Subject: Diffusion pump for our laboratory chambers

We build laboratory vacuum chambers and need a water-cooled oil diffusion pump to go under them, about 200 a year. It hangs upright below our valve and cold baffle, indoors, and runs all day. A rotary pump backs it.

We need 400 L/s of air at the inlet, an ultimate pressure of 3 x 10^-5 Pa, and steady pumping with up to 30 Pa in the backing line. It should be ready 15 minutes after switch-on. Our users run silicone oil and don't want it carried into the backing line.

Both flanges are old-series JIS B 2290, with the O-ring groove on the pump; ours are flat. The inlet is VG100: 185 mm outside, 12 mm thick, eight 12 mm holes on 160 mm, O-ring V-120. The backing port is VG25: 90 mm outside, 8 mm thick, four 10 mm holes on 70 mm, O-ring V-40. It must face upward, with its axis no more than 155 mm from the inlet's. The frame leaves 310 mm of height and 310 x 230 mm in plan, water fittings included, loose hoses and wires not. One person lifts the pump into place, so 9 kg at most.

The supply is 200 V single phase with a 5 A fuse. Cooling water comes at 1 L/min, 20 °C and up to 4 bar, in 8 mm hose whose fittings screw into G 1/4 threads. It may warm by 10 K at most. If the water fails or the pump boils dry, the heat must go off by itself and stay off until someone resets it.

Users clean the inside with acetone and alcohol. They must be able to take the working parts out through the inlet, and change the heating element, with ordinary hand tools.

**Design reasoning**

**1. Heat: between 390 and 700 W**

Water at 1 L/min takes up 70 W per kelvin, so the 10 K limit caps the heater at 700 W. Boiler, heater and jets come to about 2 kg of steel and 0.46 kg of aluminium, with 0.16 kg of oil. Heating them by 210 K takes (2 x 0.5 + 0.46 x 0.9 + 0.16 x 1.5) kJ/K x 210 K = 350 kJ, so 15 minutes needs at least 390 W before losses. I choose 550 W: 350 kJ / 550 W = 636 s, or 10.6 minutes, before losses, 2.75 A at 200 V, and 7.9 K in the water.

An element in the oil would heat fastest, but its live ends would need vacuum-tight seals beside boiling oil. A plate heater outside, 104 mm across, needs none and comes out from below. Its load is 550 W / 85 cm² = 6.5 W/cm². It needs full contact, so one M8 stud draws it and a 4.76 mm clamp plate against the flat boiler plate.

**2. A barrel as wide as the O-ring allows**

Speed comes from open area at the top jet. The V-120 groove starts at 120 mm, so I take 120.65 x 3 mm tube. Its 114.65 mm bore leaves a 2.7 mm land inside the groove. The ring round the top cap is 84 cm². At 11.6 L/s per cm² it passes 970 L/s, so the jet must capture 41% to give 400 L/s.

A plain 3 mm tube buckles at about 2E/(1-ν²) x (t/D)³ = 65 bar, against 1 bar outside. A thicker wall would add mass and narrow the bore. Stainless 304 stands the oil and solvents and conducts poorly: about 47 W leaks up the wall from boiler to coil, where mild steel would leak three times that.

**3. Water in a coil, not in a jacket**

A jacket cools evenly, but puts water against the vacuum wall and its welds. I braze a 7.94 mm stainless tube outside instead: 4.5 turns at 25.4 mm pitch, between heights of 246 and 132 mm. The jets strike the wall at about 194, 176 and 160 mm, all within the coil. Water enters at the top, so the inlet end is coldest, and finishes round the foreline. The 5.54 mm bore gives 0.69 m/s. The boiler zone stays uncooled, so its wall stands near 230 °C, where a hand resetting the thermostat could touch it. Two half shells of 2 mm aluminium, 0.26 kg together, therefore guard it at a distance of 12 mm. They hang on four posts just below the coil, where the wall is coolest, and air rises through the gap. The front one carries the nameplate, which would get too hot on the wall itself. The guard's own temperature has to be measured.

**4. Three ring jets and an ejector**

The nozzles turn vapour downward at 35° to the axis through gaps of 1.3, 1.4 and 1.6 mm. The clearance from nozzle rim to wall falls from 32 to 18 to 6.3 mm as the gas is compressed.

With ring jets alone, the third would hold the backing pressure across 2,160 mm². An ejector of 14.3 mm bore, blowing into the 26.5 mm foreline, has only 552 mm² to fill. I add it for the 30 Pa requirement.

**5. Three chimneys on one floor**

One chimney for all jets would be simpler, but would send light oil fractions to the top jet and spoil the ultimate pressure. Three concentric chimneys let oil work inward through foot notches, so light fractions boil off first and the heaviest feeds the top. The 0.15 L charge stands 17.5 mm deep when cold and covers the 6 mm notches.

The chimneys are aluminium, which carries heat up and keeps vapour from condensing on the way. Each stands on the boiler floor round a coned rib. Shoulders on the middle and inner chimneys carry the skirts and set the gaps. Prongs on the rims centre the nozzle above with 0.5 to 0.7 mm of vertical room. The inner chimney needs the most: over 200 K it grows about 0.9 mm, while the steel rod holding the cap grows 0.7 mm.

**6. A cap clamped on the rod, not on the stack**

Clamping the whole stack would load thin hot aluminium and alter the gaps. The tie rod has a shoulder at each end: the lower seats on the boiler boss, and a dome nut clamps the cap on the upper. Air trapped in either blind thread would escape slowly along it, so a 1.5 mm bore in each end of the rod leads to a cross hole. The chimneys are captive but free to grow. An index pin fits only the outer chimney's wide keyway, so the ejector faces the foreline.

**7. The foreline rises in one bend**

A bought elbow between two straight pipes would add two vacuum welds. One 33.7 x 3.6 mm pipe, bent at 60 mm radius, has none between its ends. Its riser stands 138 mm from the pump axis, so the 90 mm flange clears the edge of the inlet flange by 0.5 mm in plan and the backing line can rise straight past. Three discs in the riser, cut away on alternate sides, catch oil mist. A circlip holds them against the rush of air when roughing.

**8. Two switches in series with the heater**

A cut-out on the clamp plate opens at 350 °C when the boiler runs dry. A thermostat on the barrel, between two coil turns, opens at 80 °C when the water fails. Both need resetting by hand. The body is earthed inside the terminal box.

**Making, at 200 a year**

- Barrel: sawn tube, bored, ports milled on one side.
- Flanges: turned and drilled; seal faces and grooves finished after welding, which distorts them.
- Boiler plate: cut disc, turned, floor milled between the ribs.
- Foreline and cooling tube: bent; the tube is annealed so that it can be dressed down onto the walls.
- Sockets, thermostat boss, guard posts, tie rod: turned from bar.
- Middle and inner chimneys: stock tube, turned and milled. Ejector: sawn tube.
- Outer chimney, skirts, cap: spun, since open cones need only a simple former.
- Box, bottom cover, clamp plate, guard halves, nameplate, baffle discs: laser-cut, bent or rolled where needed. Insulating pad: cut from board.

Bought: heater, switches, glands, water elbows, crimp connectors, wire, weld studs, index pin, circlip and fasteners.

**Assembly**

1. Fit stud and index pin to the boiler plate; weld the plate and inlet flange to the barrel.
2. Weld the outlet socket and flange to the foreline; thread on the loose cooling tube.
3. Lower the barrel into the coil. Weld on foreline, inlet socket, terminal box and guard posts.
4. Dress the tube down; braze it and the thermostat boss.
5. Finish the seal faces, pressure-test the water line, passivate and leak-test.
6. Fit glands, guard halves, thermostat, heater, clamp plate, cut-out and leads; then pad, cover, nameplate and elbows.
7. Screw in the tie rod; lower the three tiers and the cap; fit the dome nut, baffle and circlip.

**Check against the brief**

- Flanges, G 1/4 threads: met. Inlet 185 x 12 mm, eight 12 mm holes on 160 mm, groove from 120 mm; backing port 90 x 8 mm, four 10 mm holes on 70 mm, groove from 40 mm; water sockets tapped G 1/4, 11 mm deep.
- Backing port faces up, 138 mm from the inlet axis (155): met.
- Height 280 mm (310); plan 276 x 207 mm (310 x 230): met.
- Mass 7.8 kg (9): met.
- Current 2.75 A (5 A fuse): met.
- Water warms 7.9 K (10): met. At 4 bar the tube's hoop stress is 0.9 MPa, against a yield strength of about 205 MPa.
- Heat off and locked off: provided; trip points to be tested.
- Cleaning: met for the jets, whose widest piece, 108 mm, passes the 114.65 mm bore. Not met for the baffle, which comes out through the backing port instead, as its 28.6 mm discs can't pass the 26.5 mm pipe to the inlet: before release the buyer must accept that, or a baffle must be worked out whose discs pass the pipe and its bend and whose hold can be freed from the inlet; the model below still has these discs. Spanner, tommy bar and circlip pliers do the work.
- Heater change: met, from below, once the cover, leads and nuts are off with spanner and screwdriver: the 104 mm heater passes the 116.5 mm skirt.
- 400 L/s, 3 x 10^-5 Pa, 30 Pa backing, 15 minutes, oil carry-over: to be tested.

**Weak spots still open**

- When boiling, vapour pressure pushes oil outward to an estimated 3.5 mm below the foreline port. Overfilling would spill it. The level must be measured before release, and the charge cut or the port raised if oil reaches it.
- The heater runs at an estimated 320 °C, only 30 K below the cut-out. If measurement shows that it could trip in all-day running, a cut-out with a higher setting must be chosen.
- The keyway lets some oil in beside the pin, in line with a notch of the middle chimney, which shortens its path. Pin and keyway should move a quarter turn, onto an outer notch; the model doesn't have this yet.
- Only the jets hold back the foreline gas, so the chamber valve must close if heat or backing fails. The buyer must be asked to interlock it.
- Gland temperature beside the heater needs measuring against the seals' 200 °C.
- The terminal box, the foreline's root, the patch of boiler wall between them and the underside have no guard and stay hot. A guard for them must be worked out before release. The nameplate is to warn of the heat, but is still blank in the model, and the cut-out, whose button is underneath, may be reset only on a cold pump. A boiler that has run dry must cool for refilling anyway.

design.py (build123d, millimetres) builds the pieces and their assembly, and ends with product, the parts list, where each made piece names the folder of its shop programs. Its other words: bodies: what moves as one, the first standing still; joins: how the copies of a body hold; after: joints that move first; cables: drawn only; order: each copy with the way it comes from, and how far; along: threaded on before the wire is fixed; yearly: how many are made in a year; spec: the ratings, loads, sizes and flows of such a product; harnesses: wires and cables with their ends, holds and runs, cut to length; fills: oil, gas, sand, potting or vacuum in a vessel, not drawn.

FILE: design.py
"""Water-cooled oil diffusion pump, 4-inch class: three fractionating ring jets and an ejector over a 550 W boiler."""
from collections import namedtuple
from math import cos, degrees, hypot, radians, sin, sqrt, tan

from build123d import *


# Barrel and foreline
HEIGHT = 280
BARREL_D, BARREL_WALL = 120.65, 3  # 4 3/4 inch tube
BARREL_R = BARREL_D / 2
BORE_R = BARREL_R - BARREL_WALL
PIPE_D, PIPE_WALL, PIPE_BEND = 33.7, 3.6, 60  # DN25 pipe
PIPE_BORE = PIPE_D - 2 * PIPE_WALL
ARM_Z, RISER_X, RISER_TOP, RISER_BORE = 98, 138, 189, 29
WELD_PLAY, SEAT_PLAY = 0.6, 0.2  # on the diameter, where raw tube or a turned piece enters a welded seat
NOTCH_W, NOTCH_H, NOTCH_R = 46, 44, 5  # passes the heater's terminals

# Grooved flanges, JIS B 2290 (old series); the O-rings V-120 and V-40 go in when the pump is installed
Flange = namedtuple("Flange", "d thick face_d face_h pcd holes hole_d groove_d bore socket_d socket_h")  # weld socket
VG100 = Flange(185, 12, 145, 2, 160, 8, 12, 120, 2 * BORE_R, BARREL_D + WELD_PLAY, 4)
VG25 = Flange(90, 8, 58, 1, 70, 4, 10, 40, RISER_BORE, PIPE_D + WELD_PLAY, 4)
GROOVE_W, GROOVE_H, EDGE = 5, 3, 0.5
BARREL_H = HEIGHT - VG100.thick + VG100.socket_h
PIPE_TOP = RISER_TOP - VG25.thick + VG25.socket_h

# Cooling line
TUBE_D, TUBE_WALL, BRAZE_GAP = 7.938, 1.2, 0.05  # annealed 5/16 inch tube
COIL_R = BARREL_R + TUBE_D / 2 + BRAZE_GAP
COIL_PITCH, COIL_TURNS, COIL_END_Z, COIL_END_ANGLE = 25.4, 4.5, 132, -40
COIL_TOP = COIL_END_Z + COIL_TURNS * COIL_PITCH
TUBE_BEND, CROSSING_BEND, CROSSING_LEG, LANDING_LEG, OUTLET_LEG = 16, 30, 38.5, 8, 33
# The two turns that lie on the foreline, from the outlet back: degrees up the pipe's bend at each step round the pipe
WRAP_R, WRAP_START, WRAP_STEP = (PIPE_D + TUBE_D) / 2 + 2 * BRAZE_GAP, 109, 60
WRAP = (72, 65, 61, 58, 54, 49, 43, 38, 35, 32, 27)
INLET_ANGLE = 90  # water inlet behind the top turn
OUTLET_ANGLE, OUTLET_Z = -85, 156
SIDE_HOLE_D, SIDE_HOLE_Z, TUBE_STOP = 8.1, 6, 2
Boss = namedtuple("Boss", "d length floor saddle_r thread pitch core tap_depth")
OUTLET = Boss(18, 24, 1.5, PIPE_D / 2, 13.16, 1.337, 11.8, 11)  # ISO 228 G 1/4
INLET = OUTLET._replace(length=34, saddle_r=0)  # its elbow turns clear of the inlet flange
SENSOR = Boss(12, 10, 2, BARREL_R, 4, 0.7, 3.3, 6)  # carries the thermostat that opens when the water fails
SENSOR_ANGLE, SENSOR_Z = 72, 187.5  # between two turns of the coil, where the top jet lands
THERMOSTAT_H, CABLE_D, CABLE_EXIT = 20, 4.5, 15  # its cable leaves downward, clear of the coil
ELBOW_IN, ELBOW_SPARE = 8.5, 2  # the R 1/4 thread is set in anaerobic pipe sealant, with a turn to spare for aiming the elbow
ELBOW_OUT, ELBOW_DROP = 12, 24

# Boiler and heater
VOLTS, WATTS = 200, 550
BOILER_Z, FLOOR_T, BOILER_H, ROD_BOSS_D = 46, 7, 17, 11
SKIRT_BORE = 116.5  # the barrel is bored up to a shoulder that sets the boiler plate level
BOILER_D, FLOOR_Z = SKIRT_BORE - SEAT_PLAY, BOILER_Z + FLOOR_T
RIB_W, RIB_H, RIB_LEAD, RIB_PLAY = 4.2, 6, 3.5, 0.6  # a ring rib with a coned lead-in centres each chimney
HEATER_D, HEATER_H, STUD_L, STUD_HOLE = 104, 12, 40, 9
COLLAR_D, COLLAR_H, RELIEF_D, RELIEF_H = 10, 3.5, 13, 5  # the stud's weld collar, ISO 13918 PD, and its room in the heater
CLAMP_T, TONGUE_W, CUTOUT_X, CUTOUT_STUD = 4.76, 16, 62, 4.5
CUTOUT_D, CUTOUT_H, BUTTON_D, BUTTON_H, RESET_HOLE = 16, 10, 4, 6.5, 6  # the reset button stands out under the cover
CLAMP_Z = BOILER_Z - HEATER_H - CLAMP_T
TERMINAL_X, TERMINAL_Y, TERMINAL_Z, TERMINAL_H, LUG_T = 68, 15, 35, 5, 0.8
PAD_D, PAD_HOLE, PAD_T = 106, 16.6, 12

# Standard fasteners: thread, across flats or outside, height
NUT_M8, THIN_NUT_M8, GLAND_NUT = (8, 13, 6.8), (8, 13, 4), (8, 11, 3)
DOME_NUT_M5, NUT_M4 = (5, 8, 4), (4, 7, 3.2)
WASHER_M8, WASHER_M5, LOCK_WASHER_M4 = (8.4, 16, 1.6), (5.3, 10, 1), (4.3, 8, 0.5)
PAN_M2, PAN_M4 = (2, 4, 1.6), (4, 8, 3.1)
CLAMP_NUT_Z = CLAMP_Z - WASHER_M8[2] - NUT_M8[2]
COVER_TOP = CLAMP_NUT_Z - THIN_NUT_M8[2]

# Jet stack: each chimney stands on the boiler floor, and three prongs on its rim centre the nozzle above it
# The nozzle clears the prongs by "lift": room for the hot aluminium to grow, and all that a tier can rise
Stage = namedtuple("Stage", "foot_d wall d seat_z throat lift crown_d rim_d notch_angle")
OUTER = Stage(108, 1.52, 89, 178, 1.6, 0.5, 72, 100, 90)
MIDDLE = Stage(63.5, 2, 62, 213, 1.4, 0.5, 43, 76, 0)
INNER = Stage(34.925, 2, 33.5, 251, 1.3, 0.7, 27, 48, 90)
STAGES = (OUTER, MIDDLE, INNER)
FLARE_Z, FLARE_R = 12, 5  # the outer chimney's foot flares out over the whole heater
SHEET = 1.21
CONE, CROWN_R, SEAT_H, PRONG_W, PRONGS, WINDOW_END_D = 35, 2.5, 1, 4, 3, 6.35
SLOPE = tan(radians(CONE))
FOOT_NOTCH_W, FOOT_NOTCH_H, KEYWAY_W, KEYWAY_H = 3.175, 6, 6.35, 7  # the index pin enters only the keyway
# The ejector's jet fills the foreline and holds back the backing pressure
EJECTOR_D, EJECTOR_WALL, EJECTOR_X, EJECTOR_L, EJECTOR_HOLE = 17.462, 1.6, 40, 14, 17.859  # 11/16 inch tube, 45/64 inch drill
PIN_D, PIN_L, PIN_X, PIN_IN, PIN_SPOT = 5, 10, -52.5, 4, 9.525
PIN_SWELL = 0.08  # the ridges beside its three grooves bite into the hole; spread all round
# The tie rod seats on a shoulder at each end; a dome nut clamps the cap vapour tight on the upper one
ROD_D, ROD_THREAD, ROD_PITCH, ROD_END, ROD_RUN_OUT, ROD_HOLE = 7.938, 5, 0.8, 7.5, 2, 5.2
ROD_CORE, ROD_RELIEF, ROD_TAP_DEPTH, ROD_DRILL_DEPTH = 4.2, 6, 9, 10.5
VENT_D, CROSS_HOLE_D, CROSS_HOLE_Z = 1.5, 2.5, 4  # the cross holes vent both blind threads; the upper one takes a tommy bar

# Foreline baffle, on a ledge in the riser; a circlip keeps it there against the rush of air when roughing
BAFFLE_D, BAFFLE_FLAT, BAFFLE_PITCH, BAFFLE_DISCS, BAFFLE_Z = 28.6, 4, 7, 3, 160
BAFFLE_ROD_D, BAFFLE_ROD_L, BAFFLE_ROD_Z, BAFFLE_HOLE = 3, 24, 157, 3.3
CLIP_D, CLIP_T, CLIP_GROOVE_W, CLIP_Z = 30.4, 1.2, 1.3, 176  # DIN 472 for a bore of 29

# Terminal box and leads
BOX_W, BOX_END, BOX_BOTTOM, BOX_TOP, BOX_GAP = 50, 105, 15, 52, 0.4
BOX_ROOT = sqrt(BARREL_R ** 2 - (BOX_W / 2 - SHEET) ** 2)
END_WALL_Z = COVER_TOP  # the tip of the cover's tongue bears on the end wall
LEAD_D, LEAD_Y, LEAD_Z = 3.8, 13, 34  # across the lead's tight sleeve
EARTH_Y, EARTH_Z, EARTH_L = -12, 22, 6  # M4 earth stud inside the end wall
EARTH_GLAND_X, CABLE_GLAND_X, BACK_GLAND_Z = 95, 78, 24  # earth lead and thermostat cable pass the back wall
GLAND_BODY, GLAND_THREAD, GLAND_BORE, GLAND_HOLE = 9.5, 5, 5, 8.4  # each gland's seal closes on its lead
SPLICE_L, SPLICE_MOUTH = 24, 8
SPLICES = [Plane(tip, z_dir=way).offset(-SPLICE_L)  # the crimp connectors hang on their leads, tips on the floor
           for tip, way in (((135, -LEAD_Y, 3), (0.6, 0, -0.8)), ((130, 23, 0), (0, 0, -1)))]

# Guard round the hot boiler wall: two half shells, open towards the terminal box, on posts just below the coil
GUARD_T, GUARD_BOTTOM, GUARD_TOP = 2, 2, 124
GUARD_FRONT, GUARD_BACK, GUARD_ANGLE = -102, 102, 77.5  # the middle of each half, and its reach to each side
POST = SENSOR._replace(d=8, length=12, tap_depth=8)
POST_Z, POST_ANGLE, POST_HOLE = 116, 60, 4.5
GUARD_R = hypot(BARREL_R + POST.length, POST.d / 2 - EDGE)

# Nameplate on the guard, its angles to each side of the front
PLATE_T, PLATE_H, PLATE_Z, PLATE_ANGLE, PLATE_HOLE = 0.76, 88, 63, 31, 2.4
SCREW_ANGLE, SCREW_PITCH = 28, 80
PLATE_R = GUARD_R + GUARD_T

UP = (Align.CENTER, Align.CENTER, Align.MIN)
DOWN = (Align.CENTER, Align.CENTER, Align.MAX)


def radial(radius, angle, z, x=0):
    """A plane on an upright cylinder: z outward, x round it, y up."""
    out = Vector(1, 0, 0).rotate(Axis.Z, angle)
    return Plane(Vector(x, 0, z) + out * radius, x_dir=out.rotate(Axis.Z, 90), z_dir=out)


WATER_IN = radial(BARREL_R, INLET_ANGLE, COIL_TOP)
WATER_OUT = radial(PIPE_D / 2, OUTLET_ANGLE, OUTLET_Z, RISER_X)
SENSOR_PLACE = radial(BARREL_R, SENSOR_ANGLE, SENSOR_Z)
EARTH = Plane((BOX_END - SHEET, EARTH_Y, EARTH_Z), z_dir=(-1, 0, 0))
GLANDS = [Plane((BOX_END - SHEET, y, LEAD_Z), z_dir=(1, 0, 0)) for y in (-LEAD_Y, LEAD_Y)]
GLANDS += [radial(-BOX_W / 2, -90, BACK_GLAND_Z, x) for x in (EARTH_GLAND_X, CABLE_GLAND_X)]


def crown_z(stage):
    """Height of the underside of the flat top of a stage's nozzle."""
    return round(stage.seat_z + stage.lift + (stage.d - stage.crown_d) / 2 / SLOPE, 1)


ROD_Z = BOILER_Z + BOILER_H
ROD_L = crown_z(INNER) - ROD_Z


def chimney_h(stage):
    return stage.seat_z + SEAT_H - FLOOR_Z


def rib_r(stage):
    return (stage.foot_d - RIB_PLAY) / 2 - stage.wall


def window_size(stage):
    """Radius, half angle and depth of the vapour window between two prongs."""
    radius = (stage.d - stage.wall) / 2
    depth = SEAT_H + stage.throat / sin(radians(CONE)) - stage.lift
    return radius, 180 / PRONGS - degrees((PRONG_W + WINDOW_END_D) / 2 / radius), depth


def cooling_route():
    """Corners of the cooling tube from the inlet to the coil, where it leaves the coil, and at the outlet."""
    start_angle = COIL_END_ANGLE - 360 * COIL_TURNS
    start, end = radial(COIL_R, start_angle, COIL_TOP), radial(COIL_R, COIL_END_ANGLE, COIL_END_Z)
    lead = radians(start_angle - INLET_ANGLE)
    inlet_leg = (COIL_R - (BARREL_R + SIDE_HOLE_Z) * cos(lead)) / sin(lead)
    head = [WATER_IN.from_local_coords((x, 0, SIDE_HOLE_Z)) for x in (TUBE_STOP, inlet_leg)] + [start.origin]
    outlet = [WATER_OUT.from_local_coords((-x, 0, SIDE_HOLE_Z)) for x in (OUTLET_LEG, TUBE_STOP)]
    return head, [end.origin, end.origin + end.x_dir * CROSSING_LEG], outlet


def wrap_line():
    """The cooling tube's centre line from the outlet, round the foreline, back to the coil."""
    _, crossing, outlet = cooling_route()
    bend_centre = Vector(RISER_X - PIPE_BEND, 0, ARM_Z + PIPE_BEND)
    points = [bend_centre - (Vector(0, WRAP_R, 0).rotate(Axis.X, -WRAP_START - k * WRAP_STEP) + (0, 0, PIPE_BEND)).rotate(Axis.Y, -rise)
              for k, rise in enumerate(WRAP)]
    with BuildLine(mode=Mode.PRIVATE) as line:
        FilletPolyline(*outlet[::-1], points[0], radius=TUBE_BEND)
        heading = (points[0] - outlet[0]).normalized()
        for start, end in zip(points, points[1:]):
            heading = TangentArc(start, end, tangent=heading) % 1
        FilletPolyline(points[-1], points[-1] + heading * LANDING_LEG, *crossing[::-1], radius=CROSSING_BEND)
    return line.wire()


def flare_line(bottom, top):
    """The inside of the spun outer chimney as (radius, height), from its foot up."""
    foot, neck = OUTER.foot_d / 2 - OUTER.wall, OUTER.d / 2 - OUTER.wall
    with BuildLine(mode=Mode.PRIVATE) as inside:
        FilletPolyline((foot, bottom), (foot, FLARE_Z), (neck, FLARE_Z + (foot - neck) / SLOPE), (neck, top), radius=FLARE_R)
    return inside.wire()


def nozzle_line(stage, hole):
    """The inside of a spun nozzle as (radius, depth), from its centre hole to its rim."""
    depth = (stage.rim_d - stage.crown_d) / 2 / SLOPE
    with BuildLine(mode=Mode.PRIVATE) as inside:
        FilletPolyline((hole / 2, 0), (stage.crown_d / 2, 0), (stage.rim_d / 2, depth), radius=CROWN_R)
    return inside.wire()


def make_barrel():
    with BuildPart() as barrel:
        with BuildSketch():
            Circle(BARREL_R)
            Circle(BORE_R, mode=Mode.SUBTRACT)
        extrude(amount=BARREL_H)
        Cylinder(SKIRT_BORE / 2, FLOOR_Z, align=UP, mode=Mode.SUBTRACT)
        with BuildSketch(Plane.YZ):
            RectangleRounded(NOTCH_W, 2 * NOTCH_H, NOTCH_R)
            with Locations((0, ARM_Z)):
                Circle(PIPE_BORE / 2)
        extrude(amount=BARREL_D, mode=Mode.SUBTRACT)
    return barrel.part


def flange(size):
    with BuildPart() as ring:
        Cylinder(size.d / 2, size.thick - size.face_h, align=UP)
        chamfer(ring.edges().filter_by(GeomType.CIRCLE), EDGE)
        Cylinder(size.face_d / 2, size.thick, align=UP)
        Hole(size.bore / 2)
        Cylinder(size.socket_d / 2, size.socket_h, align=UP, mode=Mode.SUBTRACT)
        with BuildSketch(Plane.XY.offset(size.thick)):
            Circle(size.groove_d / 2 + GROOVE_W)
            Circle(size.groove_d / 2, mode=Mode.SUBTRACT)
        extrude(amount=-GROOVE_H, mode=Mode.SUBTRACT)
        with PolarLocations(size.pcd / 2, size.holes, 180 / size.holes):
            Hole(size.hole_d / 2)
    return ring.part


def make_inlet_flange():
    return flange(VG100)


def make_foreline_flange():
    return flange(VG25)


def make_foreline():
    with BuildPart() as foreline:
        with BuildLine(Plane.XZ):
            FilletPolyline((0, ARM_Z), (RISER_X, ARM_Z), (RISER_X, PIPE_TOP), radius=PIPE_BEND)
        with BuildSketch(Plane.YZ), Locations((0, ARM_Z)):
            Circle(PIPE_D / 2)
            Circle(PIPE_BORE / 2, mode=Mode.SUBTRACT)
        sweep()
        Cylinder(BARREL_R, HEIGHT, align=UP, mode=Mode.SUBTRACT)  # saddle
        with Locations((RISER_X, 0, PIPE_TOP)):
            Hole(RISER_BORE / 2, PIPE_TOP - BAFFLE_Z)
        with Locations((RISER_X, 0, CLIP_Z)):
            Cylinder(CLIP_D / 2, CLIP_GROOVE_W, align=UP, mode=Mode.SUBTRACT)
    return foreline.part


def cooling_tube(tail):
    head = cooling_route()[0]
    with BuildPart() as tube:
        with BuildLine() as path:
            FilletPolyline(head, radius=TUBE_BEND)
            coil = Helix(COIL_PITCH, COIL_TOP - COIL_END_Z, COIL_R, (0, 0, COIL_END_Z), lefthand=True, mode=Mode.PRIVATE)
            add(coil.rotate(Axis.Z, COIL_END_ANGLE))
            add(tail)
        with BuildSketch(Plane(head[0], z_dir=WATER_IN.x_dir)):
            Circle(TUBE_D / 2)
            Circle(TUBE_D / 2 - TUBE_WALL, mode=Mode.SUBTRACT)
        sweep(path=path.wire(), is_frenet=True)
    return tube.part


def make_cooling_tube():
    return cooling_tube(wrap_line())


def boss(size):
    with BuildPart() as part:
        Cylinder(size.d / 2, size.length, align=UP)
        chamfer(part.edges().sort_by(Axis.Z)[-1], EDGE)
        with Locations((0, 0, size.length)):
            CounterBoreHole(size.core / 2, size.thread / 2, size.tap_depth, size.length - size.floor)
        if size.saddle_r:  # the foot is coped to the wall
            Cylinder(size.d / 2, size.d / 2, align=DOWN)
            with Locations((0, 0, -size.saddle_r)):
                Cylinder(size.saddle_r, 2 * size.d, rotation=(90, 0, 0), mode=Mode.SUBTRACT)
    return part.part


def water_socket(size):
    with BuildPart() as socket:
        add(boss(size))
        with BuildSketch(Plane.YZ), Locations((0, SIDE_HOLE_Z)):
            Circle(SIDE_HOLE_D / 2)
        extrude(amount=size.d, mode=Mode.SUBTRACT)
    return socket.part


def make_inlet_socket():
    return water_socket(INLET)


def make_outlet_socket():
    return water_socket(OUTLET)


def make_thermostat_boss():
    return boss(SENSOR)


def make_boiler_plate():
    with BuildPart() as plate:
        Cylinder(BOILER_D / 2, FLOOR_T, align=UP)
        Cylinder(ROD_BOSS_D / 2, BOILER_H, align=UP)
        with BuildSketch(Plane.XZ), Locations(*[(rib_r(stage), FLOOR_T) for stage in STAGES]):
            Polygon((-RIB_W, 0), (0, 0), (0, RIB_H - RIB_LEAD), (-RIB_LEAD, RIB_H), (-RIB_W, RIB_H), align=None)
        revolve()
        with Locations((0, 0, BOILER_H)):
            CounterBoreHole(ROD_CORE / 2, ROD_THREAD / 2, ROD_TAP_DEPTH, ROD_DRILL_DEPTH)
            Hole(ROD_RELIEF / 2, ROD_RUN_OUT)
        with Locations((PIN_X, 0, FLOOR_T + RIB_H)):
            CounterBoreHole(PIN_D / 2, PIN_SPOT / 2, RIB_H, RIB_H + PIN_IN)
    return plate.part


def chimney(stage, wall):
    radius, top = stage.d / 2, chimney_h(stage)
    arc_r, half, depth = window_size(stage)
    with BuildPart() as tube:
        with BuildSketch(Plane.XZ):
            add(wall)
            Polygon((radius, top - SEAT_H), (radius, top), (radius - SEAT_H * SLOPE, top), align=None, mode=Mode.SUBTRACT)
        revolve()
        with BuildSketch(Plane.XY.offset(top)):
            with BuildLine(mode=Mode.PRIVATE):
                window = CenterArc((0, 0), arc_r, -half, 2 * half)
            with PolarLocations(0, PRONGS):
                SlotArc(window, WINDOW_END_D)
        extrude(amount=-depth, mode=Mode.SUBTRACT)
        with BuildSketch():  # oil notches, on alternate sides from chimney to chimney
            Rectangle(2 * stage.foot_d, FOOT_NOTCH_W, rotation=stage.notch_angle)
        extrude(amount=FOOT_NOTCH_H, mode=Mode.SUBTRACT)
    return tube.part


def make_outer_chimney():
    with BuildSketch() as wall:
        with BuildLine():
            add(flare_line(0, chimney_h(OUTER)))
        sweep(Edge.make_line((OUTER.foot_d / 2 - OUTER.wall, 0), (OUTER.foot_d / 2, 0)))
    with BuildPart() as outer:
        add(chimney(OUTER, wall.sketch))
        with Locations((PIN_X, 0)):
            Box(2 * PIN_D, KEYWAY_W, KEYWAY_H, align=UP, mode=Mode.SUBTRACT)
        with Locations(radial(OUTER.d / 2, 0, ARM_Z - FLOOR_Z)):
            Hole(EJECTOR_HOLE / 2, 2 * OUTER.wall)
    return outer.part


def stepped_wall(stage, below):
    """A tube's wall, turned down to a shoulder for the skirt that covers the stage below."""
    bore, shoulder, top = stage.foot_d / 2 - stage.wall, crown_z(below) - FLOOR_Z, chimney_h(stage)
    with BuildSketch() as wall:
        Polygon((bore, 0), (stage.foot_d / 2, 0), (stage.foot_d / 2, shoulder), (stage.d / 2, shoulder),
                (stage.d / 2, top), (bore, top), align=None)
    return wall.sketch


def make_middle_chimney():
    return chimney(MIDDLE, stepped_wall(MIDDLE, OUTER))


def make_inner_chimney():
    return chimney(INNER, stepped_wall(INNER, MIDDLE))


def nozzle(stage, hole):
    with BuildPart() as cone:
        with BuildSketch(Plane.XZ):
            with BuildLine():
                add(nozzle_line(stage, hole))
            sweep(Edge.make_line((hole / 2, 0), (hole / 2, -SHEET)))
        revolve()
    return cone.part


def make_lower_skirt():
    return nozzle(OUTER, MIDDLE.d + SEAT_PLAY)


def make_upper_skirt():
    return nozzle(MIDDLE, INNER.d + SEAT_PLAY)


def make_top_cap():
    return nozzle(INNER, ROD_HOLE)


def ring(bore, outside, height):
    with BuildPart() as part:
        Cylinder(outside / 2, height, align=UP)
        Hole(bore / 2)
    return part.part


def pin(d, length, edge):
    with BuildPart() as part:
        Cylinder(d / 2, length, align=UP)
        chamfer(part.edges().filter_by(GeomType.CIRCLE), edge)
    return part.part


def make_ejector():
    return ring(EJECTOR_D - 2 * EJECTOR_WALL, EJECTOR_D, EJECTOR_L)


def make_tie_rod():
    with BuildPart() as rod:
        Cylinder(ROD_D / 2, ROD_L, align=UP)
        with Locations((0, 0, -ROD_END)):
            add(pin(ROD_THREAD, ROD_L + 2 * ROD_END, EDGE))
            Cylinder(VENT_D / 2, ROD_END + CROSS_HOLE_Z, align=UP, mode=Mode.SUBTRACT)
        with Locations((0, 0, ROD_L - CROSS_HOLE_Z)):
            Cylinder(VENT_D / 2, ROD_END + CROSS_HOLE_Z, align=UP, mode=Mode.SUBTRACT)
        with Locations(Plane.YZ), Locations((0, CROSS_HOLE_Z), (0, ROD_L - CROSS_HOLE_Z)):
            Hole(CROSS_HOLE_D / 2)
    return rod.part


def make_top_nut():
    with BuildPart() as dome:
        add(nut(*DOME_NUT_M5))
        Cylinder(3.8, 6.2, align=UP)
        with Locations((0, 0, 6.2)):
            Sphere(3.8)
        Cylinder(ROD_THREAD / 2, 6, align=UP, mode=Mode.SUBTRACT)
    return dome.part


def make_index_pin():
    with BuildPart() as grooved:
        add(pin(PIN_D + PIN_SWELL, PIN_L, 0.3))
        with PolarLocations(PIN_D / 2, 3):
            Hole(0.2)
    return grooved.part


def make_circlip():
    with BuildPart() as clip:
        with BuildSketch():
            Circle(CLIP_D / 2)
            with Locations((-0.6, 0)):
                Circle(CLIP_D / 2 - 2.3, mode=Mode.SUBTRACT)
            with Locations((-11.1, 0)):
                Rectangle(10, 7, mode=Mode.SUBTRACT)
                with GridLocations(0, 10, 1, 2):  # eyes for the pliers
                    Circle(2.2)
                    Circle(1, mode=Mode.SUBTRACT)
        extrude(amount=CLIP_T)
    return clip.part


def make_baffle_rod():
    with BuildPart() as rod:
        Cylinder(BAFFLE_ROD_D / 2, BAFFLE_ROD_L, align=UP)
    return rod.part


def make_baffle_disc():
    with BuildPart() as disc:
        Cylinder(BAFFLE_D / 2, SHEET, align=UP)
        split(bisect_by=Plane.YZ.offset(-BAFFLE_FLAT))
        Hole(BAFFLE_HOLE / 2)
    return disc.part


def make_clamp_plate():
    with BuildPart() as plate:
        with BuildSketch():
            Circle(HEATER_D / 2)
            SlotCenterPoint((CUTOUT_X / 2, 0), (CUTOUT_X, 0), TONGUE_W)
        extrude(amount=CLAMP_T)
        Hole(STUD_HOLE / 2)
        with Locations((CUTOUT_X, 0)):
            Hole(PAN_M4[0] / 2)
    return plate.part


def make_insulating_pad():
    return ring(PAD_HOLE, PAD_D, PAD_T)


def make_bottom_cover():
    with BuildPart() as cover:
        with BuildSketch():
            Circle(SKIRT_BORE / 2 - BOX_GAP)
            # the tongue is the floor of the terminal box
            Rectangle(BOX_END, NOTCH_W - 2 * BOX_GAP, align=(Align.MIN, Align.CENTER))
        extrude(amount=SHEET)
        Hole(STUD_HOLE / 2)
        with Locations((CUTOUT_X, 0)):
            Hole(RESET_HOLE / 2)
    return cover.part


def make_terminal_box():
    corner = (Align.MAX, Align.CENTER, Align.MAX)
    with BuildPart() as box:
        for inset, mode in ((0, Mode.ADD), (SHEET, Mode.SUBTRACT)):
            with BuildPart(mode=mode) as hood:
                with Locations((BOX_END - inset, 0, BOX_TOP - inset)):
                    Box(BOX_END - BOX_ROOT, BOX_W - 2 * inset, BOX_TOP - BOX_BOTTOM, align=corner)
                fillet(hood.edges().group_by(Axis.Z)[-1].sort_by(Axis.X)[1:], 2 * SHEET - inset)
        with Locations((BOX_END, 0, BOX_TOP)):
            with GridLocations(0, BOX_W - 2 * SHEET, 1, 2):  # corner reliefs
                Box(2 * SHEET, 2 * SHEET, 3 * SHEET, align=corner, mode=Mode.SUBTRACT)
            with GridLocations(0, BOX_W - 2 * SHEET - BOX_GAP, 1, 2):  # gaps beside the end wall
                Box(2 * SHEET, BOX_GAP, BOX_TOP, align=corner, mode=Mode.SUBTRACT)
        with Locations((BOX_END, 0, END_WALL_Z)):
            Box(2 * SHEET, BOX_W - 2 * SHEET, END_WALL_Z, align=corner, mode=Mode.SUBTRACT)
        Cylinder(BARREL_R, HEIGHT, mode=Mode.SUBTRACT)
        with Locations(*GLANDS):
            Hole(GLAND_HOLE / 2, 2 * SHEET)
    return box.part


def make_nameplate():
    with BuildPart() as plate:
        with BuildSketch(Plane.XZ.rotated((0, 0, -90 - PLATE_ANGLE))), Locations((PLATE_R + PLATE_T / 2, 0)):
            Rectangle(PLATE_T, PLATE_H)
        revolve(revolution_arc=2 * PLATE_ANGLE)
        with Locations(*[radial(PLATE_R, -90 + side * SCREW_ANGLE, 0) for side in (-1, 1)]):
            with GridLocations(0, SCREW_PITCH, 1, 2):
                Hole(PLATE_HOLE / 2, 2 * PLATE_T)
    return plate.part


def make_guard_post():
    return boss(POST)


def guard(middle):
    with BuildPart() as half:
        with BuildSketch(Plane.XZ.rotated((0, 0, middle - GUARD_ANGLE))), Locations((GUARD_R + GUARD_T / 2, (GUARD_BOTTOM + GUARD_TOP) / 2)):
            Rectangle(GUARD_T, GUARD_TOP - GUARD_BOTTOM)
        revolve(revolution_arc=2 * GUARD_ANGLE)
        with Locations(*[radial(GUARD_R, middle + side * POST_ANGLE, POST_Z) for side in (-1, 1)]):
            Hole(POST_HOLE / 2, 2 * GUARD_T)
    return half.part


def make_front_guard():
    with BuildPart() as front:
        add(guard(GUARD_FRONT))
        with Locations(*[radial(GUARD_R, -90 + side * SCREW_ANGLE, PLATE_Z) for side in (-1, 1)]):
            with GridLocations(0, SCREW_PITCH, 1, 2):  # tapped for the nameplate
                Hole(PAN_M2[0] / 2, 2 * GUARD_T)
    return front.part


def make_back_guard():
    return guard(GUARD_BACK)


def make_heater():
    with BuildPart() as heater:
        with Locations((0, 0, BOILER_Z)):
            Cylinder(HEATER_D / 2, HEATER_H, align=DOWN)
            CounterBoreHole(STUD_HOLE / 2, RELIEF_D / 2, RELIEF_H)
        # the ceramic terminal block keys the heater in the barrel's notch, and the clamp plate by its tongue
        with Locations((BORE_R - 0.5, 0, BOILER_Z - HEATER_H)):
            Box(13, NOTCH_W - 2 * BOX_GAP, 6, align=UP)
            with GridLocations(0, TONGUE_W + 3.5, 1, 2):
                Box(6, 3, 4, align=DOWN)
        with Locations((TERMINAL_X, 0, TERMINAL_Z)), GridLocations(0, 2 * TERMINAL_Y, 1, 2):
            Box(10, 8, TERMINAL_H, align=UP)
            Hole(PAN_M4[0] / 2)
    return heater.part


def make_heater_stud():
    with BuildPart() as stud:
        add(pin(NUT_M8[0], STUD_L, 0.3))
        with Locations((0, 0, STUD_L)):
            Cylinder(COLLAR_D / 2, COLLAR_H, align=DOWN)
    return stud.part


def thermal_switch(height):
    with BuildPart() as switch:
        Cylinder(CUTOUT_D / 2, height, align=UP)
        Cylinder(SENSOR.thread / 2, CUTOUT_STUD, align=DOWN)
        with Locations((0, 0, height)):
            Cylinder(BUTTON_D / 2, BUTTON_H, align=UP)
    return switch.part


def gland(lead_d):
    with BuildPart() as part:
        with Locations((0, 0, -GLAND_BODY)):
            add(nut(lead_d, GLAND_NUT[1], GLAND_BODY))
        add(ring(GLAND_BORE, GLAND_NUT[0], GLAND_THREAD))
    return part.part


def make_butt_splice():
    with BuildPart() as splice:
        with BuildSketch(Plane.XZ):
            Polygon((4, 0), (5, 0), (5, SPLICE_MOUTH), (3.75, 10), (3.75, SPLICE_L / 2), (1.2, SPLICE_L / 2),
                    (1.2, SPLICE_MOUTH), (4, SPLICE_MOUTH), align=None)
        revolve()
        mirror(about=Plane.XY.offset(SPLICE_L / 2))
    return splice.part


def make_crimp_splice():
    with BuildPart() as splice:
        with BuildSketch(Plane.XZ):
            Polygon((5, 0), (6, 0), (6, 9), (3.75, 12), (3.75, SPLICE_L), (2, SPLICE_L), (2, 12), (5, SPLICE_MOUTH), align=None)
        revolve()
    return splice.part


def make_water_elbow():
    with BuildPart() as elbow:
        with Locations((0, 0, ELBOW_SPARE)):
            Cylinder(OUTLET.thread / 2, ELBOW_IN + ELBOW_SPARE, align=DOWN)
            Cylinder(8, 4, align=UP)
        with Locations((0, 0, ELBOW_OUT)):
            Box(13, 13, 13)
        fillet(elbow.edges().group_by(Axis.Z)[-1], 2)
        leg = Plane.XZ.shift_origin((0, 0, ELBOW_OUT))
        with Locations(leg):
            Cylinder(6.25, ELBOW_DROP, align=UP)
        with Locations(leg.offset(ELBOW_DROP)):
            Cylinder(8, 12, align=DOWN)
        chamfer(elbow.edges(Select.LAST).filter_by(GeomType.CIRCLE).group_by(SortBy.RADIUS)[-1], 1)
        with Locations(leg.offset(ELBOW_DROP)):
            CounterBoreHole(3, 4, 15, ELBOW_DROP + 3.5)
            Hole(5.05, 6)
        with Locations(leg.offset(ELBOW_DROP - 4)):  # groove for the release collar's barb
            Cylinder(5.6, 2, align=DOWN, mode=Mode.SUBTRACT)
        with Locations((0, 0, ELBOW_OUT)):
            Cylinder(3.25, ELBOW_OUT + ELBOW_IN, align=DOWN, mode=Mode.SUBTRACT)
    return elbow.part


def make_release_collar():
    with BuildPart() as collar:
        with BuildSketch(Plane.XZ):
            Polygon((4.1, -5.8), (4.8, -5.8), (5.4, -4), (5, -4), (5, 0), (6.25, 0), (6.25, 5), (4.1, 5), align=None)
        revolve()
    return collar.part


def nut(d, flats, height):
    with BuildPart() as part:
        Cylinder(flats / sqrt(3), height, align=UP)
        chamfer(part.edges().filter_by(GeomType.CIRCLE), d / 10)
        with BuildSketch():
            RegularPolygon(flats / 2, 6, major_radius=False)
        extrude(amount=height, mode=Mode.INTERSECT)
        Hole(d / 2)
    return part.part


def pan_screw(d, head_d, head_h, length):
    with BuildPart() as screw:
        Cylinder(head_d / 2, head_h, align=UP)
        fillet(screw.edges().sort_by(Axis.Z)[-1], 0.6 * head_h)
        Cylinder(d / 2, length, align=DOWN)
        with BuildSketch(Plane.XY.offset(head_h)):
            Rectangle(d, d / 4)
            Rectangle(d / 4, d)
        extrude(amount=-head_h / 2, mode=Mode.SUBTRACT)
    return screw.part


FLIP = Rot(180, 0, 0)
ELBOWS = [WATER_IN.offset(INLET.length), WATER_OUT.offset(OUTLET.length)]
THERMOSTAT = SENSOR_PLACE.offset(SENSOR.length)
SCREW_ANGLES = (-90 - SCREW_ANGLE, -90 + SCREW_ANGLE)
POST_ANGLES = [middle + side * POST_ANGLE for middle in (GUARD_FRONT, GUARD_BACK) for side in (-1, 1)]
COVER_Z, CAP_TOP = COVER_TOP - SHEET, crown_z(INNER) + SHEET
LUGS = [Plane((TERMINAL_X, y, TERMINAL_Z - LUG_T), z_dir=(0, 0, -1)) for y in (-TERMINAL_Y, TERMINAL_Y)]

if __name__ == "__main__":
    disc, post, guard_screw = make_baffle_disc(), make_guard_post(), pan_screw(*PAN_M4, 8)
    elbow, collar, lead_gland = make_water_elbow(), make_release_collar(), gland(LEAD_D)
    washer, stud_nut, screw_m2, screw_m4 = ring(*WASHER_M8), nut(*NUT_M8), pan_screw(*PAN_M2, 3), pan_screw(*PAN_M4, 6)
    screw_places = [radial(PLATE_R + PLATE_T, angle, PLATE_Z + side * SCREW_PITCH / 2) for angle in SCREW_ANGLES for side in (-1, 1)]
    assembly = Compound(children=[
        Location() * make_barrel(),  # Barrel-1
        Pos(0, 0, HEIGHT - VG100.thick) * make_inlet_flange(),  # Inlet flange-1
        Location() * make_foreline(),  # Foreline-1
        Pos(RISER_X, 0, RISER_TOP - VG25.thick) * make_foreline_flange(),  # Foreline flange-1
        Pos(0, 0, BOILER_Z) * make_boiler_plate(),  # Boiler plate-1
        Location() * make_cooling_tube(),  # Cooling tube-1
        Location(WATER_IN) * make_inlet_socket(),  # Inlet socket-1
        Location(WATER_OUT) * Rot(0, 0, 180) * make_outlet_socket(),  # Outlet socket-1
        Location(SENSOR_PLACE) * make_thermostat_boss(),  # Thermostat boss-1
        Location(THERMOSTAT) * thermal_switch(THERMOSTAT_H),  # Wall thermostat-1
        *[Location(place) * elbow for place in ELBOWS],  # Water elbow
        *[Location(place) * Pos(0, -ELBOW_DROP, ELBOW_OUT) * Rot(90, 0, 0) * collar for place in ELBOWS],  # Release collar
        Location() * make_terminal_box(),  # Terminal box-1
        *[Location(radial(BARREL_R, angle, POST_Z)) * post for angle in POST_ANGLES],  # Guard post
        Location() * make_front_guard(),  # Front guard-1
        Location() * make_back_guard(),  # Back guard-1
        *[Location(radial(GUARD_R + GUARD_T, angle, POST_Z)) * guard_screw for angle in POST_ANGLES],  # Guard screw
        Pos(0, 0, PLATE_Z) * make_nameplate(),  # Nameplate-1
        *[Location(place) * screw_m2 for place in screw_places],  # Nameplate screw
        Pos(PIN_X, 0, FLOOR_Z - PIN_IN) * make_index_pin(),  # Index pin-1
        Pos(0, 0, ROD_Z) * make_tie_rod(),  # Tie rod-1
        Pos(0, 0, FLOOR_Z) * make_outer_chimney(),  # Outer chimney-1
        Location(radial(EJECTOR_X, 0, ARM_Z)) * make_ejector(),  # Ejector-1
        Pos(0, 0, FLOOR_Z) * make_middle_chimney(),  # Middle chimney-1
        Pos(0, 0, crown_z(OUTER)) * FLIP * make_lower_skirt(),  # Lower skirt-1
        Pos(0, 0, FLOOR_Z) * make_inner_chimney(),  # Inner chimney-1
        Pos(0, 0, crown_z(MIDDLE)) * FLIP * make_upper_skirt(),  # Upper skirt-1
        Pos(0, 0, crown_z(INNER)) * FLIP * make_top_cap(),  # Top cap-1
        Pos(0, 0, CAP_TOP) * ring(*WASHER_M5),  # Cap washer-1
        Pos(0, 0, CAP_TOP + WASHER_M5[2]) * make_top_nut(),  # Top nut-1
        Pos(RISER_X, 0, BAFFLE_ROD_Z) * make_baffle_rod(),  # Baffle rod-1
        *[Pos(RISER_X, 0, BAFFLE_Z + k * BAFFLE_PITCH) * Rot(0, 0, 180 * (k + 1)) * disc for k in range(BAFFLE_DISCS)],  # Baffle disc
        Pos(RISER_X, 0, CLIP_Z) * make_circlip(),  # Circlip-1
        Pos(0, 0, BOILER_Z - STUD_L) * make_heater_stud(),  # Heater stud-1
        Location() * make_heater(),  # Heater-1
        Pos(0, 0, CLAMP_Z) * make_clamp_plate(),  # Clamp plate-1
        Pos(CUTOUT_X, 0, CLAMP_Z) * FLIP * thermal_switch(CUTOUT_H),  # Thermal cut-out-1
        *[Pos(0, 0, z) * FLIP * washer for z in (CLAMP_Z, COVER_Z)],  # Stud washer
        *[Pos(0, 0, z - WASHER_M8[2]) * FLIP * stud_nut for z in (CLAMP_Z, COVER_Z)],  # Stud nut
        Pos(0, 0, COVER_TOP) * nut(*THIN_NUT_M8),  # Lock nut-1
        Pos(0, 0, COVER_TOP) * make_insulating_pad(),  # Insulating pad-1
        Pos(0, 0, COVER_Z) * make_bottom_cover(),  # Bottom cover-1
        *[Location(lug) * ring(*LOCK_WASHER_M4) for lug in LUGS + [EARTH.offset(LUG_T)]],  # Lock washer
        *[Location(lug.offset(LOCK_WASHER_M4[2])) * screw_m4 for lug in LUGS],  # Terminal screw
        Location(EARTH) * pin(NUT_M4[0], EARTH_L, 0.3),  # Earth stud-1
        Location(EARTH.offset(LUG_T + LOCK_WASHER_M4[2])) * nut(*NUT_M4),  # Earth nut-1
        *[Location(place) * lead_gland for place in GLANDS[:3]],  # Lead gland
        Location(GLANDS[3]) * gland(CABLE_D),  # Cable gland-1
        *[Location(place.offset(SHEET)) * nut(*GLAND_NUT) for place in GLANDS],  # Gland nut
        Location(SPLICES[0]) * make_butt_splice(),  # Butt splice-1
        Location(SPLICES[1]) * make_crimp_splice(),  # Crimp splice-1
    ])


def made(name, material="stainless steel 304", finish="stainless steel", **more):
    return {name: {"folder": name.lower().replace(" ", "_"), "material": material, "finish": finish, **more}}


def unit(name, grams, material="stainless steel 304", finish="stainless steel", **more):
    return {"bought": name, "grams": grams, "material": material, "finish": finish, **more}


def thread(male, d, pitch, start, end):
    return {"male": male, "d": d, "pitch": pitch, "from": start, "to": end}


def put(way, travel, *copies):
    return {"put": copies, "from": way, "travel": travel}


def heater_lug(y, way):
    return {"on": "Heater-1", "by": "ring M4", "at": (TERMINAL_X, y, TERMINAL_Z), "out": way, "row": BELOW, "fitted_in_place": True}


def cutout_terminal(y):
    return {"on": "Thermal cut-out-1", "by": "screw", "at": (CUTOUT_X + 7, y, CLAMP_Z - 6), "out": RIGHT}


def crimp(copy, mouth):
    # the bare wires are crimped in the connector's own sleeve, with no separate ferrule
    return {"drawn": copy, "by": "ferrule", "fitted_in_place": True, "at": mouth.offset(SPLICE_MOUTH).origin, "out": -mouth.z_dir}


def gland_hold(copy, place):
    return {"by": copy, "at": place.offset(-GLAND_BODY / 2).origin, "along": place.z_dir}


AMPS, SUPPLY_WIRE = WATTS / VOLTS, "1.5 mm2 white silicone 600 V"
HOT_WIRE, EARTH_WIRE = "1.5 mm2 white mica-glass 600 V", "1.5 mm2 green-yellow mica-glass 600 V"  # 3 across, for 450 C
SLEEVE, EARTH_SLEEVE = "brown sleeve", "green-yellow sleeve"  # silicone-coated glass braid
SWITCH_STUD = [thread(True, SENSOR.thread, SENSOR.pitch, (0, 0, 0), (0, 0, -CUTOUT_STUD))]
ABOVE, BELOW, RIGHT, LEFT, FRONT, BACK = (0, 0, 1), (0, 0, -1), (1, 0, 0), (-1, 0, 0), (0, -1, 0), (0, 1, 0)
TUBE_ALLOY, SPUN_ALLOY = "aluminium 6061-T6", "aluminium 3003-H14"
WATER_ELBOW = "brass push-in elbow R 1/4 for 8 mm water hose, 10 bar"

product = {
    "name": "Oil diffusion vacuum pump",
    "yearly": 200,
    "pieces": {
        **made("Barrel"), **made("Inlet flange"), **made("Foreline"), **made("Foreline flange"),
        **made("Cooling tube", set=True), **made("Inlet socket"), **made("Outlet socket"), **made("Thermostat boss"),
        **made("Terminal box"), **made("Guard post"),
        **made("Front guard", SPUN_ALLOY, "aluminium"), **made("Back guard", SPUN_ALLOY, "aluminium"),
        **made("Clamp plate"), **made("Bottom cover"), **made("Baffle rod"), **made("Baffle disc"),
        **made("Tie rod", threads=[thread(True, ROD_THREAD, ROD_PITCH, (0, 0, z + way * ROD_RUN_OUT), (0, 0, z + way * ROD_END))
                                   for z, way in ((0, -1), (ROD_L, 1))]),
        **made("Boiler plate", threads=[thread(False, ROD_THREAD, ROD_PITCH, (0, 0, BOILER_H - ROD_RUN_OUT), (0, 0, BOILER_H - ROD_TAP_DEPTH))]),
        **made("Outer chimney", SPUN_ALLOY, "aluminium"), **made("Lower skirt", SPUN_ALLOY, "aluminium"),
        **made("Middle chimney", TUBE_ALLOY, "aluminium"), **made("Upper skirt", SPUN_ALLOY, "aluminium"),
        **made("Inner chimney", TUBE_ALLOY, "aluminium"), **made("Top cap", SPUN_ALLOY, "aluminium"),
        **made("Ejector", TUBE_ALLOY, "aluminium"),
        **made("Nameplate", "nickel silver", "#aaa688 nickel silver"),
        **made("Insulating pad", "ceramic fibre board", "white ceramic"),
        "Heater": unit(f"sheathed plate heater {VOLTS} V {WATTS} W, {HEATER_D} x {HEATER_H}", 560, finish="blackened steel", threads=[
            thread(False, 4, 0.7, (TERMINAL_X, y, TERMINAL_Z), (TERMINAL_X, y, TERMINAL_Z + TERMINAL_H)) for y in (-TERMINAL_Y, TERMINAL_Y)]),
        "Thermal cut-out": unit("ceramic thermal cut-out 250 V 10 A, opens at 350 C, manual reset, M4 stud", 8, "ceramic steatite",
                                "white ceramic", threads=SWITCH_STUD),
        "Wall thermostat": unit("sealed thermostat 250 V 10 A, opens at 80 C, manual reset, M4 stud, with cable", 10, "PPS-GF40",
                                "black plastic", threads=SWITCH_STUD),
        "Heater stud": unit(f"stainless weld stud M8 x {STUD_L}", 15, threads=[thread(True, 8, 1.25, (0, 0, 0), (0, 0, STUD_L - 10))]),
        "Earth stud": unit(f"stainless weld stud M4 x {EARTH_L}", 0.6, threads=[thread(True, 4, 0.7, (0, 0, 1), (0, 0, EARTH_L))]),
        "Lock washer": unit("serrated lock washer DIN 6798 A4.3", 0.2),
        "Index pin": unit(f"stainless grooved pin DIN 1473 {PIN_D} x {PIN_L}", 1.5),
        "Circlip": unit(f"stainless internal circlip DIN 472 {RISER_BORE} x {CLIP_T}", 1.8, "stainless spring steel 301", flexible=True),
        "Water elbow": unit(WATER_ELBOW, 45, "brass CW617N", "#96733c brass",
                            threads=[thread(True, OUTLET.thread, OUTLET.pitch, (0, 0, ELBOW_SPARE), (0, 0, -ELBOW_IN))]),
        "Release collar": unit(WATER_ELBOW, 1, "acetal (POM)", "#7a1620 plastic"),
        **{name: unit(f"miniature cable gland M8 x 1 for {grips} mm, FKM seal, 200 C", 6, "brass CW617N", "nickel",
                      threads=[thread(True, 8, 1, (0, 0, 0), (0, 0, GLAND_THREAD))])
           for name, grips in (("Lead gland", "2 to 4"), ("Cable gland", "3 to 5"))},
        "Gland nut": unit("gland lock nut M8 x 1", 1, "brass CW617N", "nickel", threads=[thread(False, 8, 1, (0, 0, 0), (0, 0, GLAND_NUT[2]))]),
        "Butt splice": unit("nylon-insulated butt crimp connector for 1 to 2.5 mm2, 300 V", 2, "PA6", "#b59a68 plastic"),
        "Crimp splice": unit("nylon-insulated closed-end crimp connector for 2.6 to 6.6 mm2, 300 V", 2, "PA6", "#b59a68 plastic"),
        **{name: {"bought": size, "finish": "stainless steel"} for name, size in {
            "Top nut": "DIN1587 M5", "Cap washer": "ISO7089 M5",
            "Stud washer": "ISO7089 M8", "Stud nut": "ISO4032 M8", "Lock nut": "ISO4035 M8",
            "Terminal screw": "ISO7045 M4x6", "Earth nut": "ISO4032 M4", "Nameplate screw": "ISO7045 M2x3",
            "Guard screw": "ISO7045 M4x8"}.items()},
    },
    "bodies": {"pump": ["Barrel-1"]},
    "joins": [
        # TIG welds, vacuum tight; flanges and boiler plate from the inside, so that no crevice is open to the oil
        *[[copy, "Barrel-1", "weld"] for copy in ("Inlet flange-1", "Boiler plate-1", "Foreline-1")],
        ["Foreline flange-1", "Foreline-1", "weld"],
        # TIG fillets on the air side
        *[[copy, "Barrel-1", "weld"] for copy in ("Terminal box-1", "Inlet socket-1", "Guard post-1", "Guard post-2", "Guard post-3", "Guard post-4")],
        ["Outlet socket-1", "Foreline-1", "weld"],
        # stud welds
        ["Earth stud-1", "Terminal box-1", "weld"], ["Heater stud-1", "Boiler plate-1", "weld"],
        # silver braze by torch
        *[["Cooling tube-1", copy, "solder"] for copy in ("Barrel-1", "Foreline-1", "Inlet socket-1", "Outlet socket-1")],
        ["Thermostat boss-1", "Barrel-1", "solder"],
        # TIG welds in a jig
        ["Ejector-1", "Outer chimney-1", "weld"], ["Lower skirt-1", "Middle chimney-1", "weld"], ["Upper skirt-1", "Inner chimney-1", "weld"],
        *[[f"Baffle disc-{k + 1}", "Baffle rod-1", "weld"] for k in range(BAFFLE_DISCS)],
        *[[f"{name} chimney-1", "Boiler plate-1", "rests"] for name in ("Outer", "Middle", "Inner")],  # captive under the cap
        ["Baffle disc-1", "Foreline-1", "rests"], ["Index pin-1", "Boiler plate-1", "press"],
        ["Circlip-1", "Foreline-1", "snap"],  # closed with pliers and let out into its groove
        ["Release collar-1", "Water elbow-1", "snap"], ["Release collar-2", "Water elbow-2", "snap"],
    ],
    "order": [
        {"group": "boiler", "steps": [
            {"put": ["Boiler plate-1"]}, put(BELOW, 10, "Heater stud-1"), put(ABOVE, 20, "Index pin-1"),
            put(ABOVE, 80, "Barrel-1"), put(ABOVE, 20, "Inlet flange-1")]},
        {"put": ["Foreline-1"]}, put(WATER_OUT.z_dir, 20, "Outlet socket-1"), put(ABOVE, 20, "Foreline flange-1"),
        # the coil is sprung open to take the barrel; after the last weld all turns are dressed down and brazed
        {"put": ["Cooling tube-1"], "along": "Foreline-1"}, put(ABOVE, HEIGHT, "@boiler"),
        put(-WATER_IN.x_dir, 20, "Inlet socket-1"), put(SENSOR_PLACE.z_dir, 20, "Thermostat boss-1"),
        {"group": "box", "steps": [{"put": ["Terminal box-1"]}, put(LEFT, 10, "Earth stud-1")]},
        put(RIGHT, 20, "@box"),
        *[put(radial(1, angle, 0).z_dir, 20, f"Guard post-{k}") for k, angle in enumerate(POST_ANGLES, 1)],
        put(LEFT, 15, "Lock washer-3"), put(LEFT, 15, "Earth nut-1"),
        put(BACK, 8, "Lead gland-3", "Cable gland-1"), {"put": ["Gland nut-3", "Gland nut-4"], "path": [(0, -8, 0), (0, 0, -40)]},
        {"put": ["Lead gland-1", "Lead gland-2"], "path": [(-13, 0, 0), (0, 0, -40)]}, put(RIGHT, 8, "Gland nut-1", "Gland nut-2"),
        put(FRONT, 80, "Front guard-1"), put(BACK, 80, "Back guard-1"),  # before the thermostat's cable, which runs outside
        *[put(radial(1, angle, 0).z_dir, 20, f"Guard screw-{k}") for k, angle in enumerate(POST_ANGLES, 1)],
        put(THERMOSTAT.z_dir, 10, "Wall thermostat-1"),
        *[put(BELOW, 50, copy) for copy in ("Heater-1", "Clamp plate-1", "Stud washer-1", "Stud nut-1", "Lock nut-1", "Thermal cut-out-1")],
        put(BELOW, 50, "Lock washer-1", "Lock washer-2"), put(BELOW, 50, "Terminal screw-1", "Terminal screw-2"),
        put(RIGHT, 30, "Butt splice-1", "Crimp splice-1"),
        *[put(BELOW, 50, copy) for copy in ("Insulating pad-1", "Bottom cover-1", "Stud washer-2", "Stud nut-2")],
        put(FRONT, 20, "Nameplate-1"),
        *[put(radial(1, angle, 0).z_dir, 10, f"Nameplate screw-{2 * k + 1}", f"Nameplate screw-{2 * k + 2}") for k, angle in enumerate(SCREW_ANGLES)],
        *[put(place.z_dir, 20, f"Water elbow-{k}", f"Release collar-{k}") for k, place in enumerate(ELBOWS, 1)],
        {"group": "jet base", "steps": [{"put": ["Outer chimney-1"]}, put(RIGHT, 20, "Ejector-1")]},
        {"group": "middle tier", "steps": [{"put": ["Middle chimney-1"]}, put(ABOVE, 80, "Lower skirt-1")]},
        {"group": "top tier", "steps": [{"put": ["Inner chimney-1"]}, put(ABOVE, 80, "Upper skirt-1")]},
        *[put(ABOVE, HEIGHT, copy) for copy in ("Tie rod-1", "@jet base", "@middle tier", "@top tier", "Top cap-1")],
        *[put(ABOVE, 40, copy) for copy in ("Cap washer-1", "Top nut-1")],
        {"group": "baffle", "steps": [{"put": ["Baffle rod-1"]}, *[put(ABOVE, 30, f"Baffle disc-{k + 1}") for k in range(BAFFLE_DISCS)]]},
        put(ABOVE, 80, "@baffle"), put(ABOVE, 30, "Circlip-1"),
    ],
    "fills": [{"in": "Boiler plate-1", "of": "silicone oil", "litres": 0.15}],  # a pool on the plate, walled by the barrel
    # The supply wires go on to the switch and 5 A fuse in the vacuum system's cabinet
    # The ring lugs go on first, under their lock washers; the splices are crimped last
    "harnesses": [
        {"name": "Live", "after": "Butt splice-1",
         "ends": {"switch": cutout_terminal(-4), "in": crimp("Butt splice-1", SPLICES[0]),
                  "out": crimp("Butt splice-1", -SPLICES[0].offset(SPLICE_L)),
                  "supply": {"by": "open", "at": (153, -16, 105), "out": (-0.5, 0, -0.85)}},
         "holds": {"gland": gland_hold("Lead gland-1", GLANDS[0])},
         "runs": [{"via": ["switch", 34, "gland", 34, "in"], "cover": SLEEVE},
                  {"via": ["out", 0, (150, -11, 8), (164, -12, 19), (181, -11, 30), (193, -12, 43), (186, -15, 54), (175, -15, 60),
                           (163, -12, 71), (149, -17, 91), "supply"], "dressed": True}],
         "wires": [["L", "switch.1", "in.1", HOT_WIRE, AMPS], ["L", "out.1", "supply.1", SUPPLY_WIRE, AMPS]]},
        {"name": "Link", "after": "Butt splice-1",  # cut-out, wall thermostat and heater lie in series
         "ends": {"wall": {"on": "Wall thermostat-1", "by": "lead", "out": BELOW,
                           "at": THERMOSTAT.from_local_coords((0, -CUTOUT_D / 2, CABLE_EXIT))},
                  "cores": {"by": "strip", "at": GLANDS[3].offset(9).origin, "along": FRONT},
                  "switch": cutout_terminal(4), "heater": heater_lug(-TERMINAL_Y, (0.7, 0.7, 0))},
         "holds": {"gland": gland_hold("Cable gland-1", GLANDS[3])},
         "runs": [{"via": ["wall", 0, (26, 81, 120), (24, 81, 55), (40, 74, 18), (76, 60, 22), "gland"], "dressed": True},
                  ["gland", 13, "cores"], ["cores", 16.5, "switch"], ["cores", 29, "heater"]],
         "cables": [{"kind": "2x0.75 mica-glass cable", "d": CABLE_D, "from": "wall", "to": "cores",
                     "cores": [["L1", "1", "1", "brown", AMPS], ["L2", "2", "2", "black", AMPS]]}],
         "wires": [["L1", "cores.1", "switch.1", "0.75 mm2 brown mica-glass", AMPS],
                   ["L2", "cores.2", "heater.1", "0.75 mm2 black mica-glass", AMPS]]},
        {"name": "Neutral", "after": "Crimp splice-1",
         "ends": {"heater": heater_lug(TERMINAL_Y, RIGHT), "in": crimp("Crimp splice-1", SPLICES[1]),
                  "supply": {"by": "open", "at": (166, 52, 124), "out": (0.35, -0.35, -0.85)}},
         "holds": {"gland": gland_hold("Lead gland-2", GLANDS[1])},
         "runs": [{"via": ["heater", 20, "gland", 43, "in"], "cover": SLEEVE},
                  {"via": ["in", 0, (130, 24, 38), (137, 26, 50), (150, 29, 61), (163, 32, 76), (172, 37, 87), (173, 44, 105),
                           "supply"], "dressed": True}],
         "wires": [["N", "heater.1", "in.1", HOT_WIRE, AMPS], ["N", "in.1", "supply.1", SUPPLY_WIRE, AMPS]]},
        {"name": "Earth", "after": "Terminal screw-1",
         "ends": {"lug": {"on": "Earth stud-1", "by": "ring M4", "at": EARTH.origin, "out": BACK, "row": LEFT},
                  "supply": {"by": "open", "at": (20, 100, 3), "out": (0.8, -0.6, 0)}},
         "holds": {"gland": gland_hold("Lead gland-3", GLANDS[2])},
         "runs": [{"via": ["lug", 32, "gland"], "cover": EARTH_SLEEVE},
                  {"via": ["gland", 0, (95, 50, 20), (78, 64, 7), (50, 78, 3), "supply"], "cover": EARTH_SLEEVE, "dressed": True}],
         "wires": [["PE", "lug.1", "supply.1", EARTH_WIRE, AMPS]]},
    ],
    "spec": {
        "size": [None, None, HEIGHT], "grams": 7750, "volts": VOLTS, "watts": WATTS, "hot": {"Heater-1": 320},
        "mbar": 3e-7, "meets": ["silicone oil"],
        "vacuum": ["Barrel-1", "Boiler plate-1", "Inlet flange-1", "Foreline-1", "Foreline flange-1"],
        "mates": [["Inlet flange-1", "PCD 160"], ["Foreline flange-1", "PCD 70"],
                  ["Inlet socket-1", "G1/4"], ["Outlet socket-1", "G1/4"],
                  ["Inlet flange-1", "JIS VG100 flange", (0, 0, HEIGHT), ABOVE],
                  ["Foreline flange-1", "JIS VG25 flange", (RISER_X, 0, RISER_TOP), ABOVE]],
        "flows": [{"of": "water", "bar": 4, "bore": 5, **{mouth: place.from_local_coords((0, 2 - ELBOW_DROP, ELBOW_OUT))
                                                         for mouth, place in zip(("in", "out"), ELBOWS)}},
                  {"of": "air", "in": (30, 0, HEIGHT - 3), "out": (RISER_X, 0, RISER_TOP - 2), "bore": 5}],
        "loads": [{"in": "Cooling tube-1", "bar": 4}],
    },
}
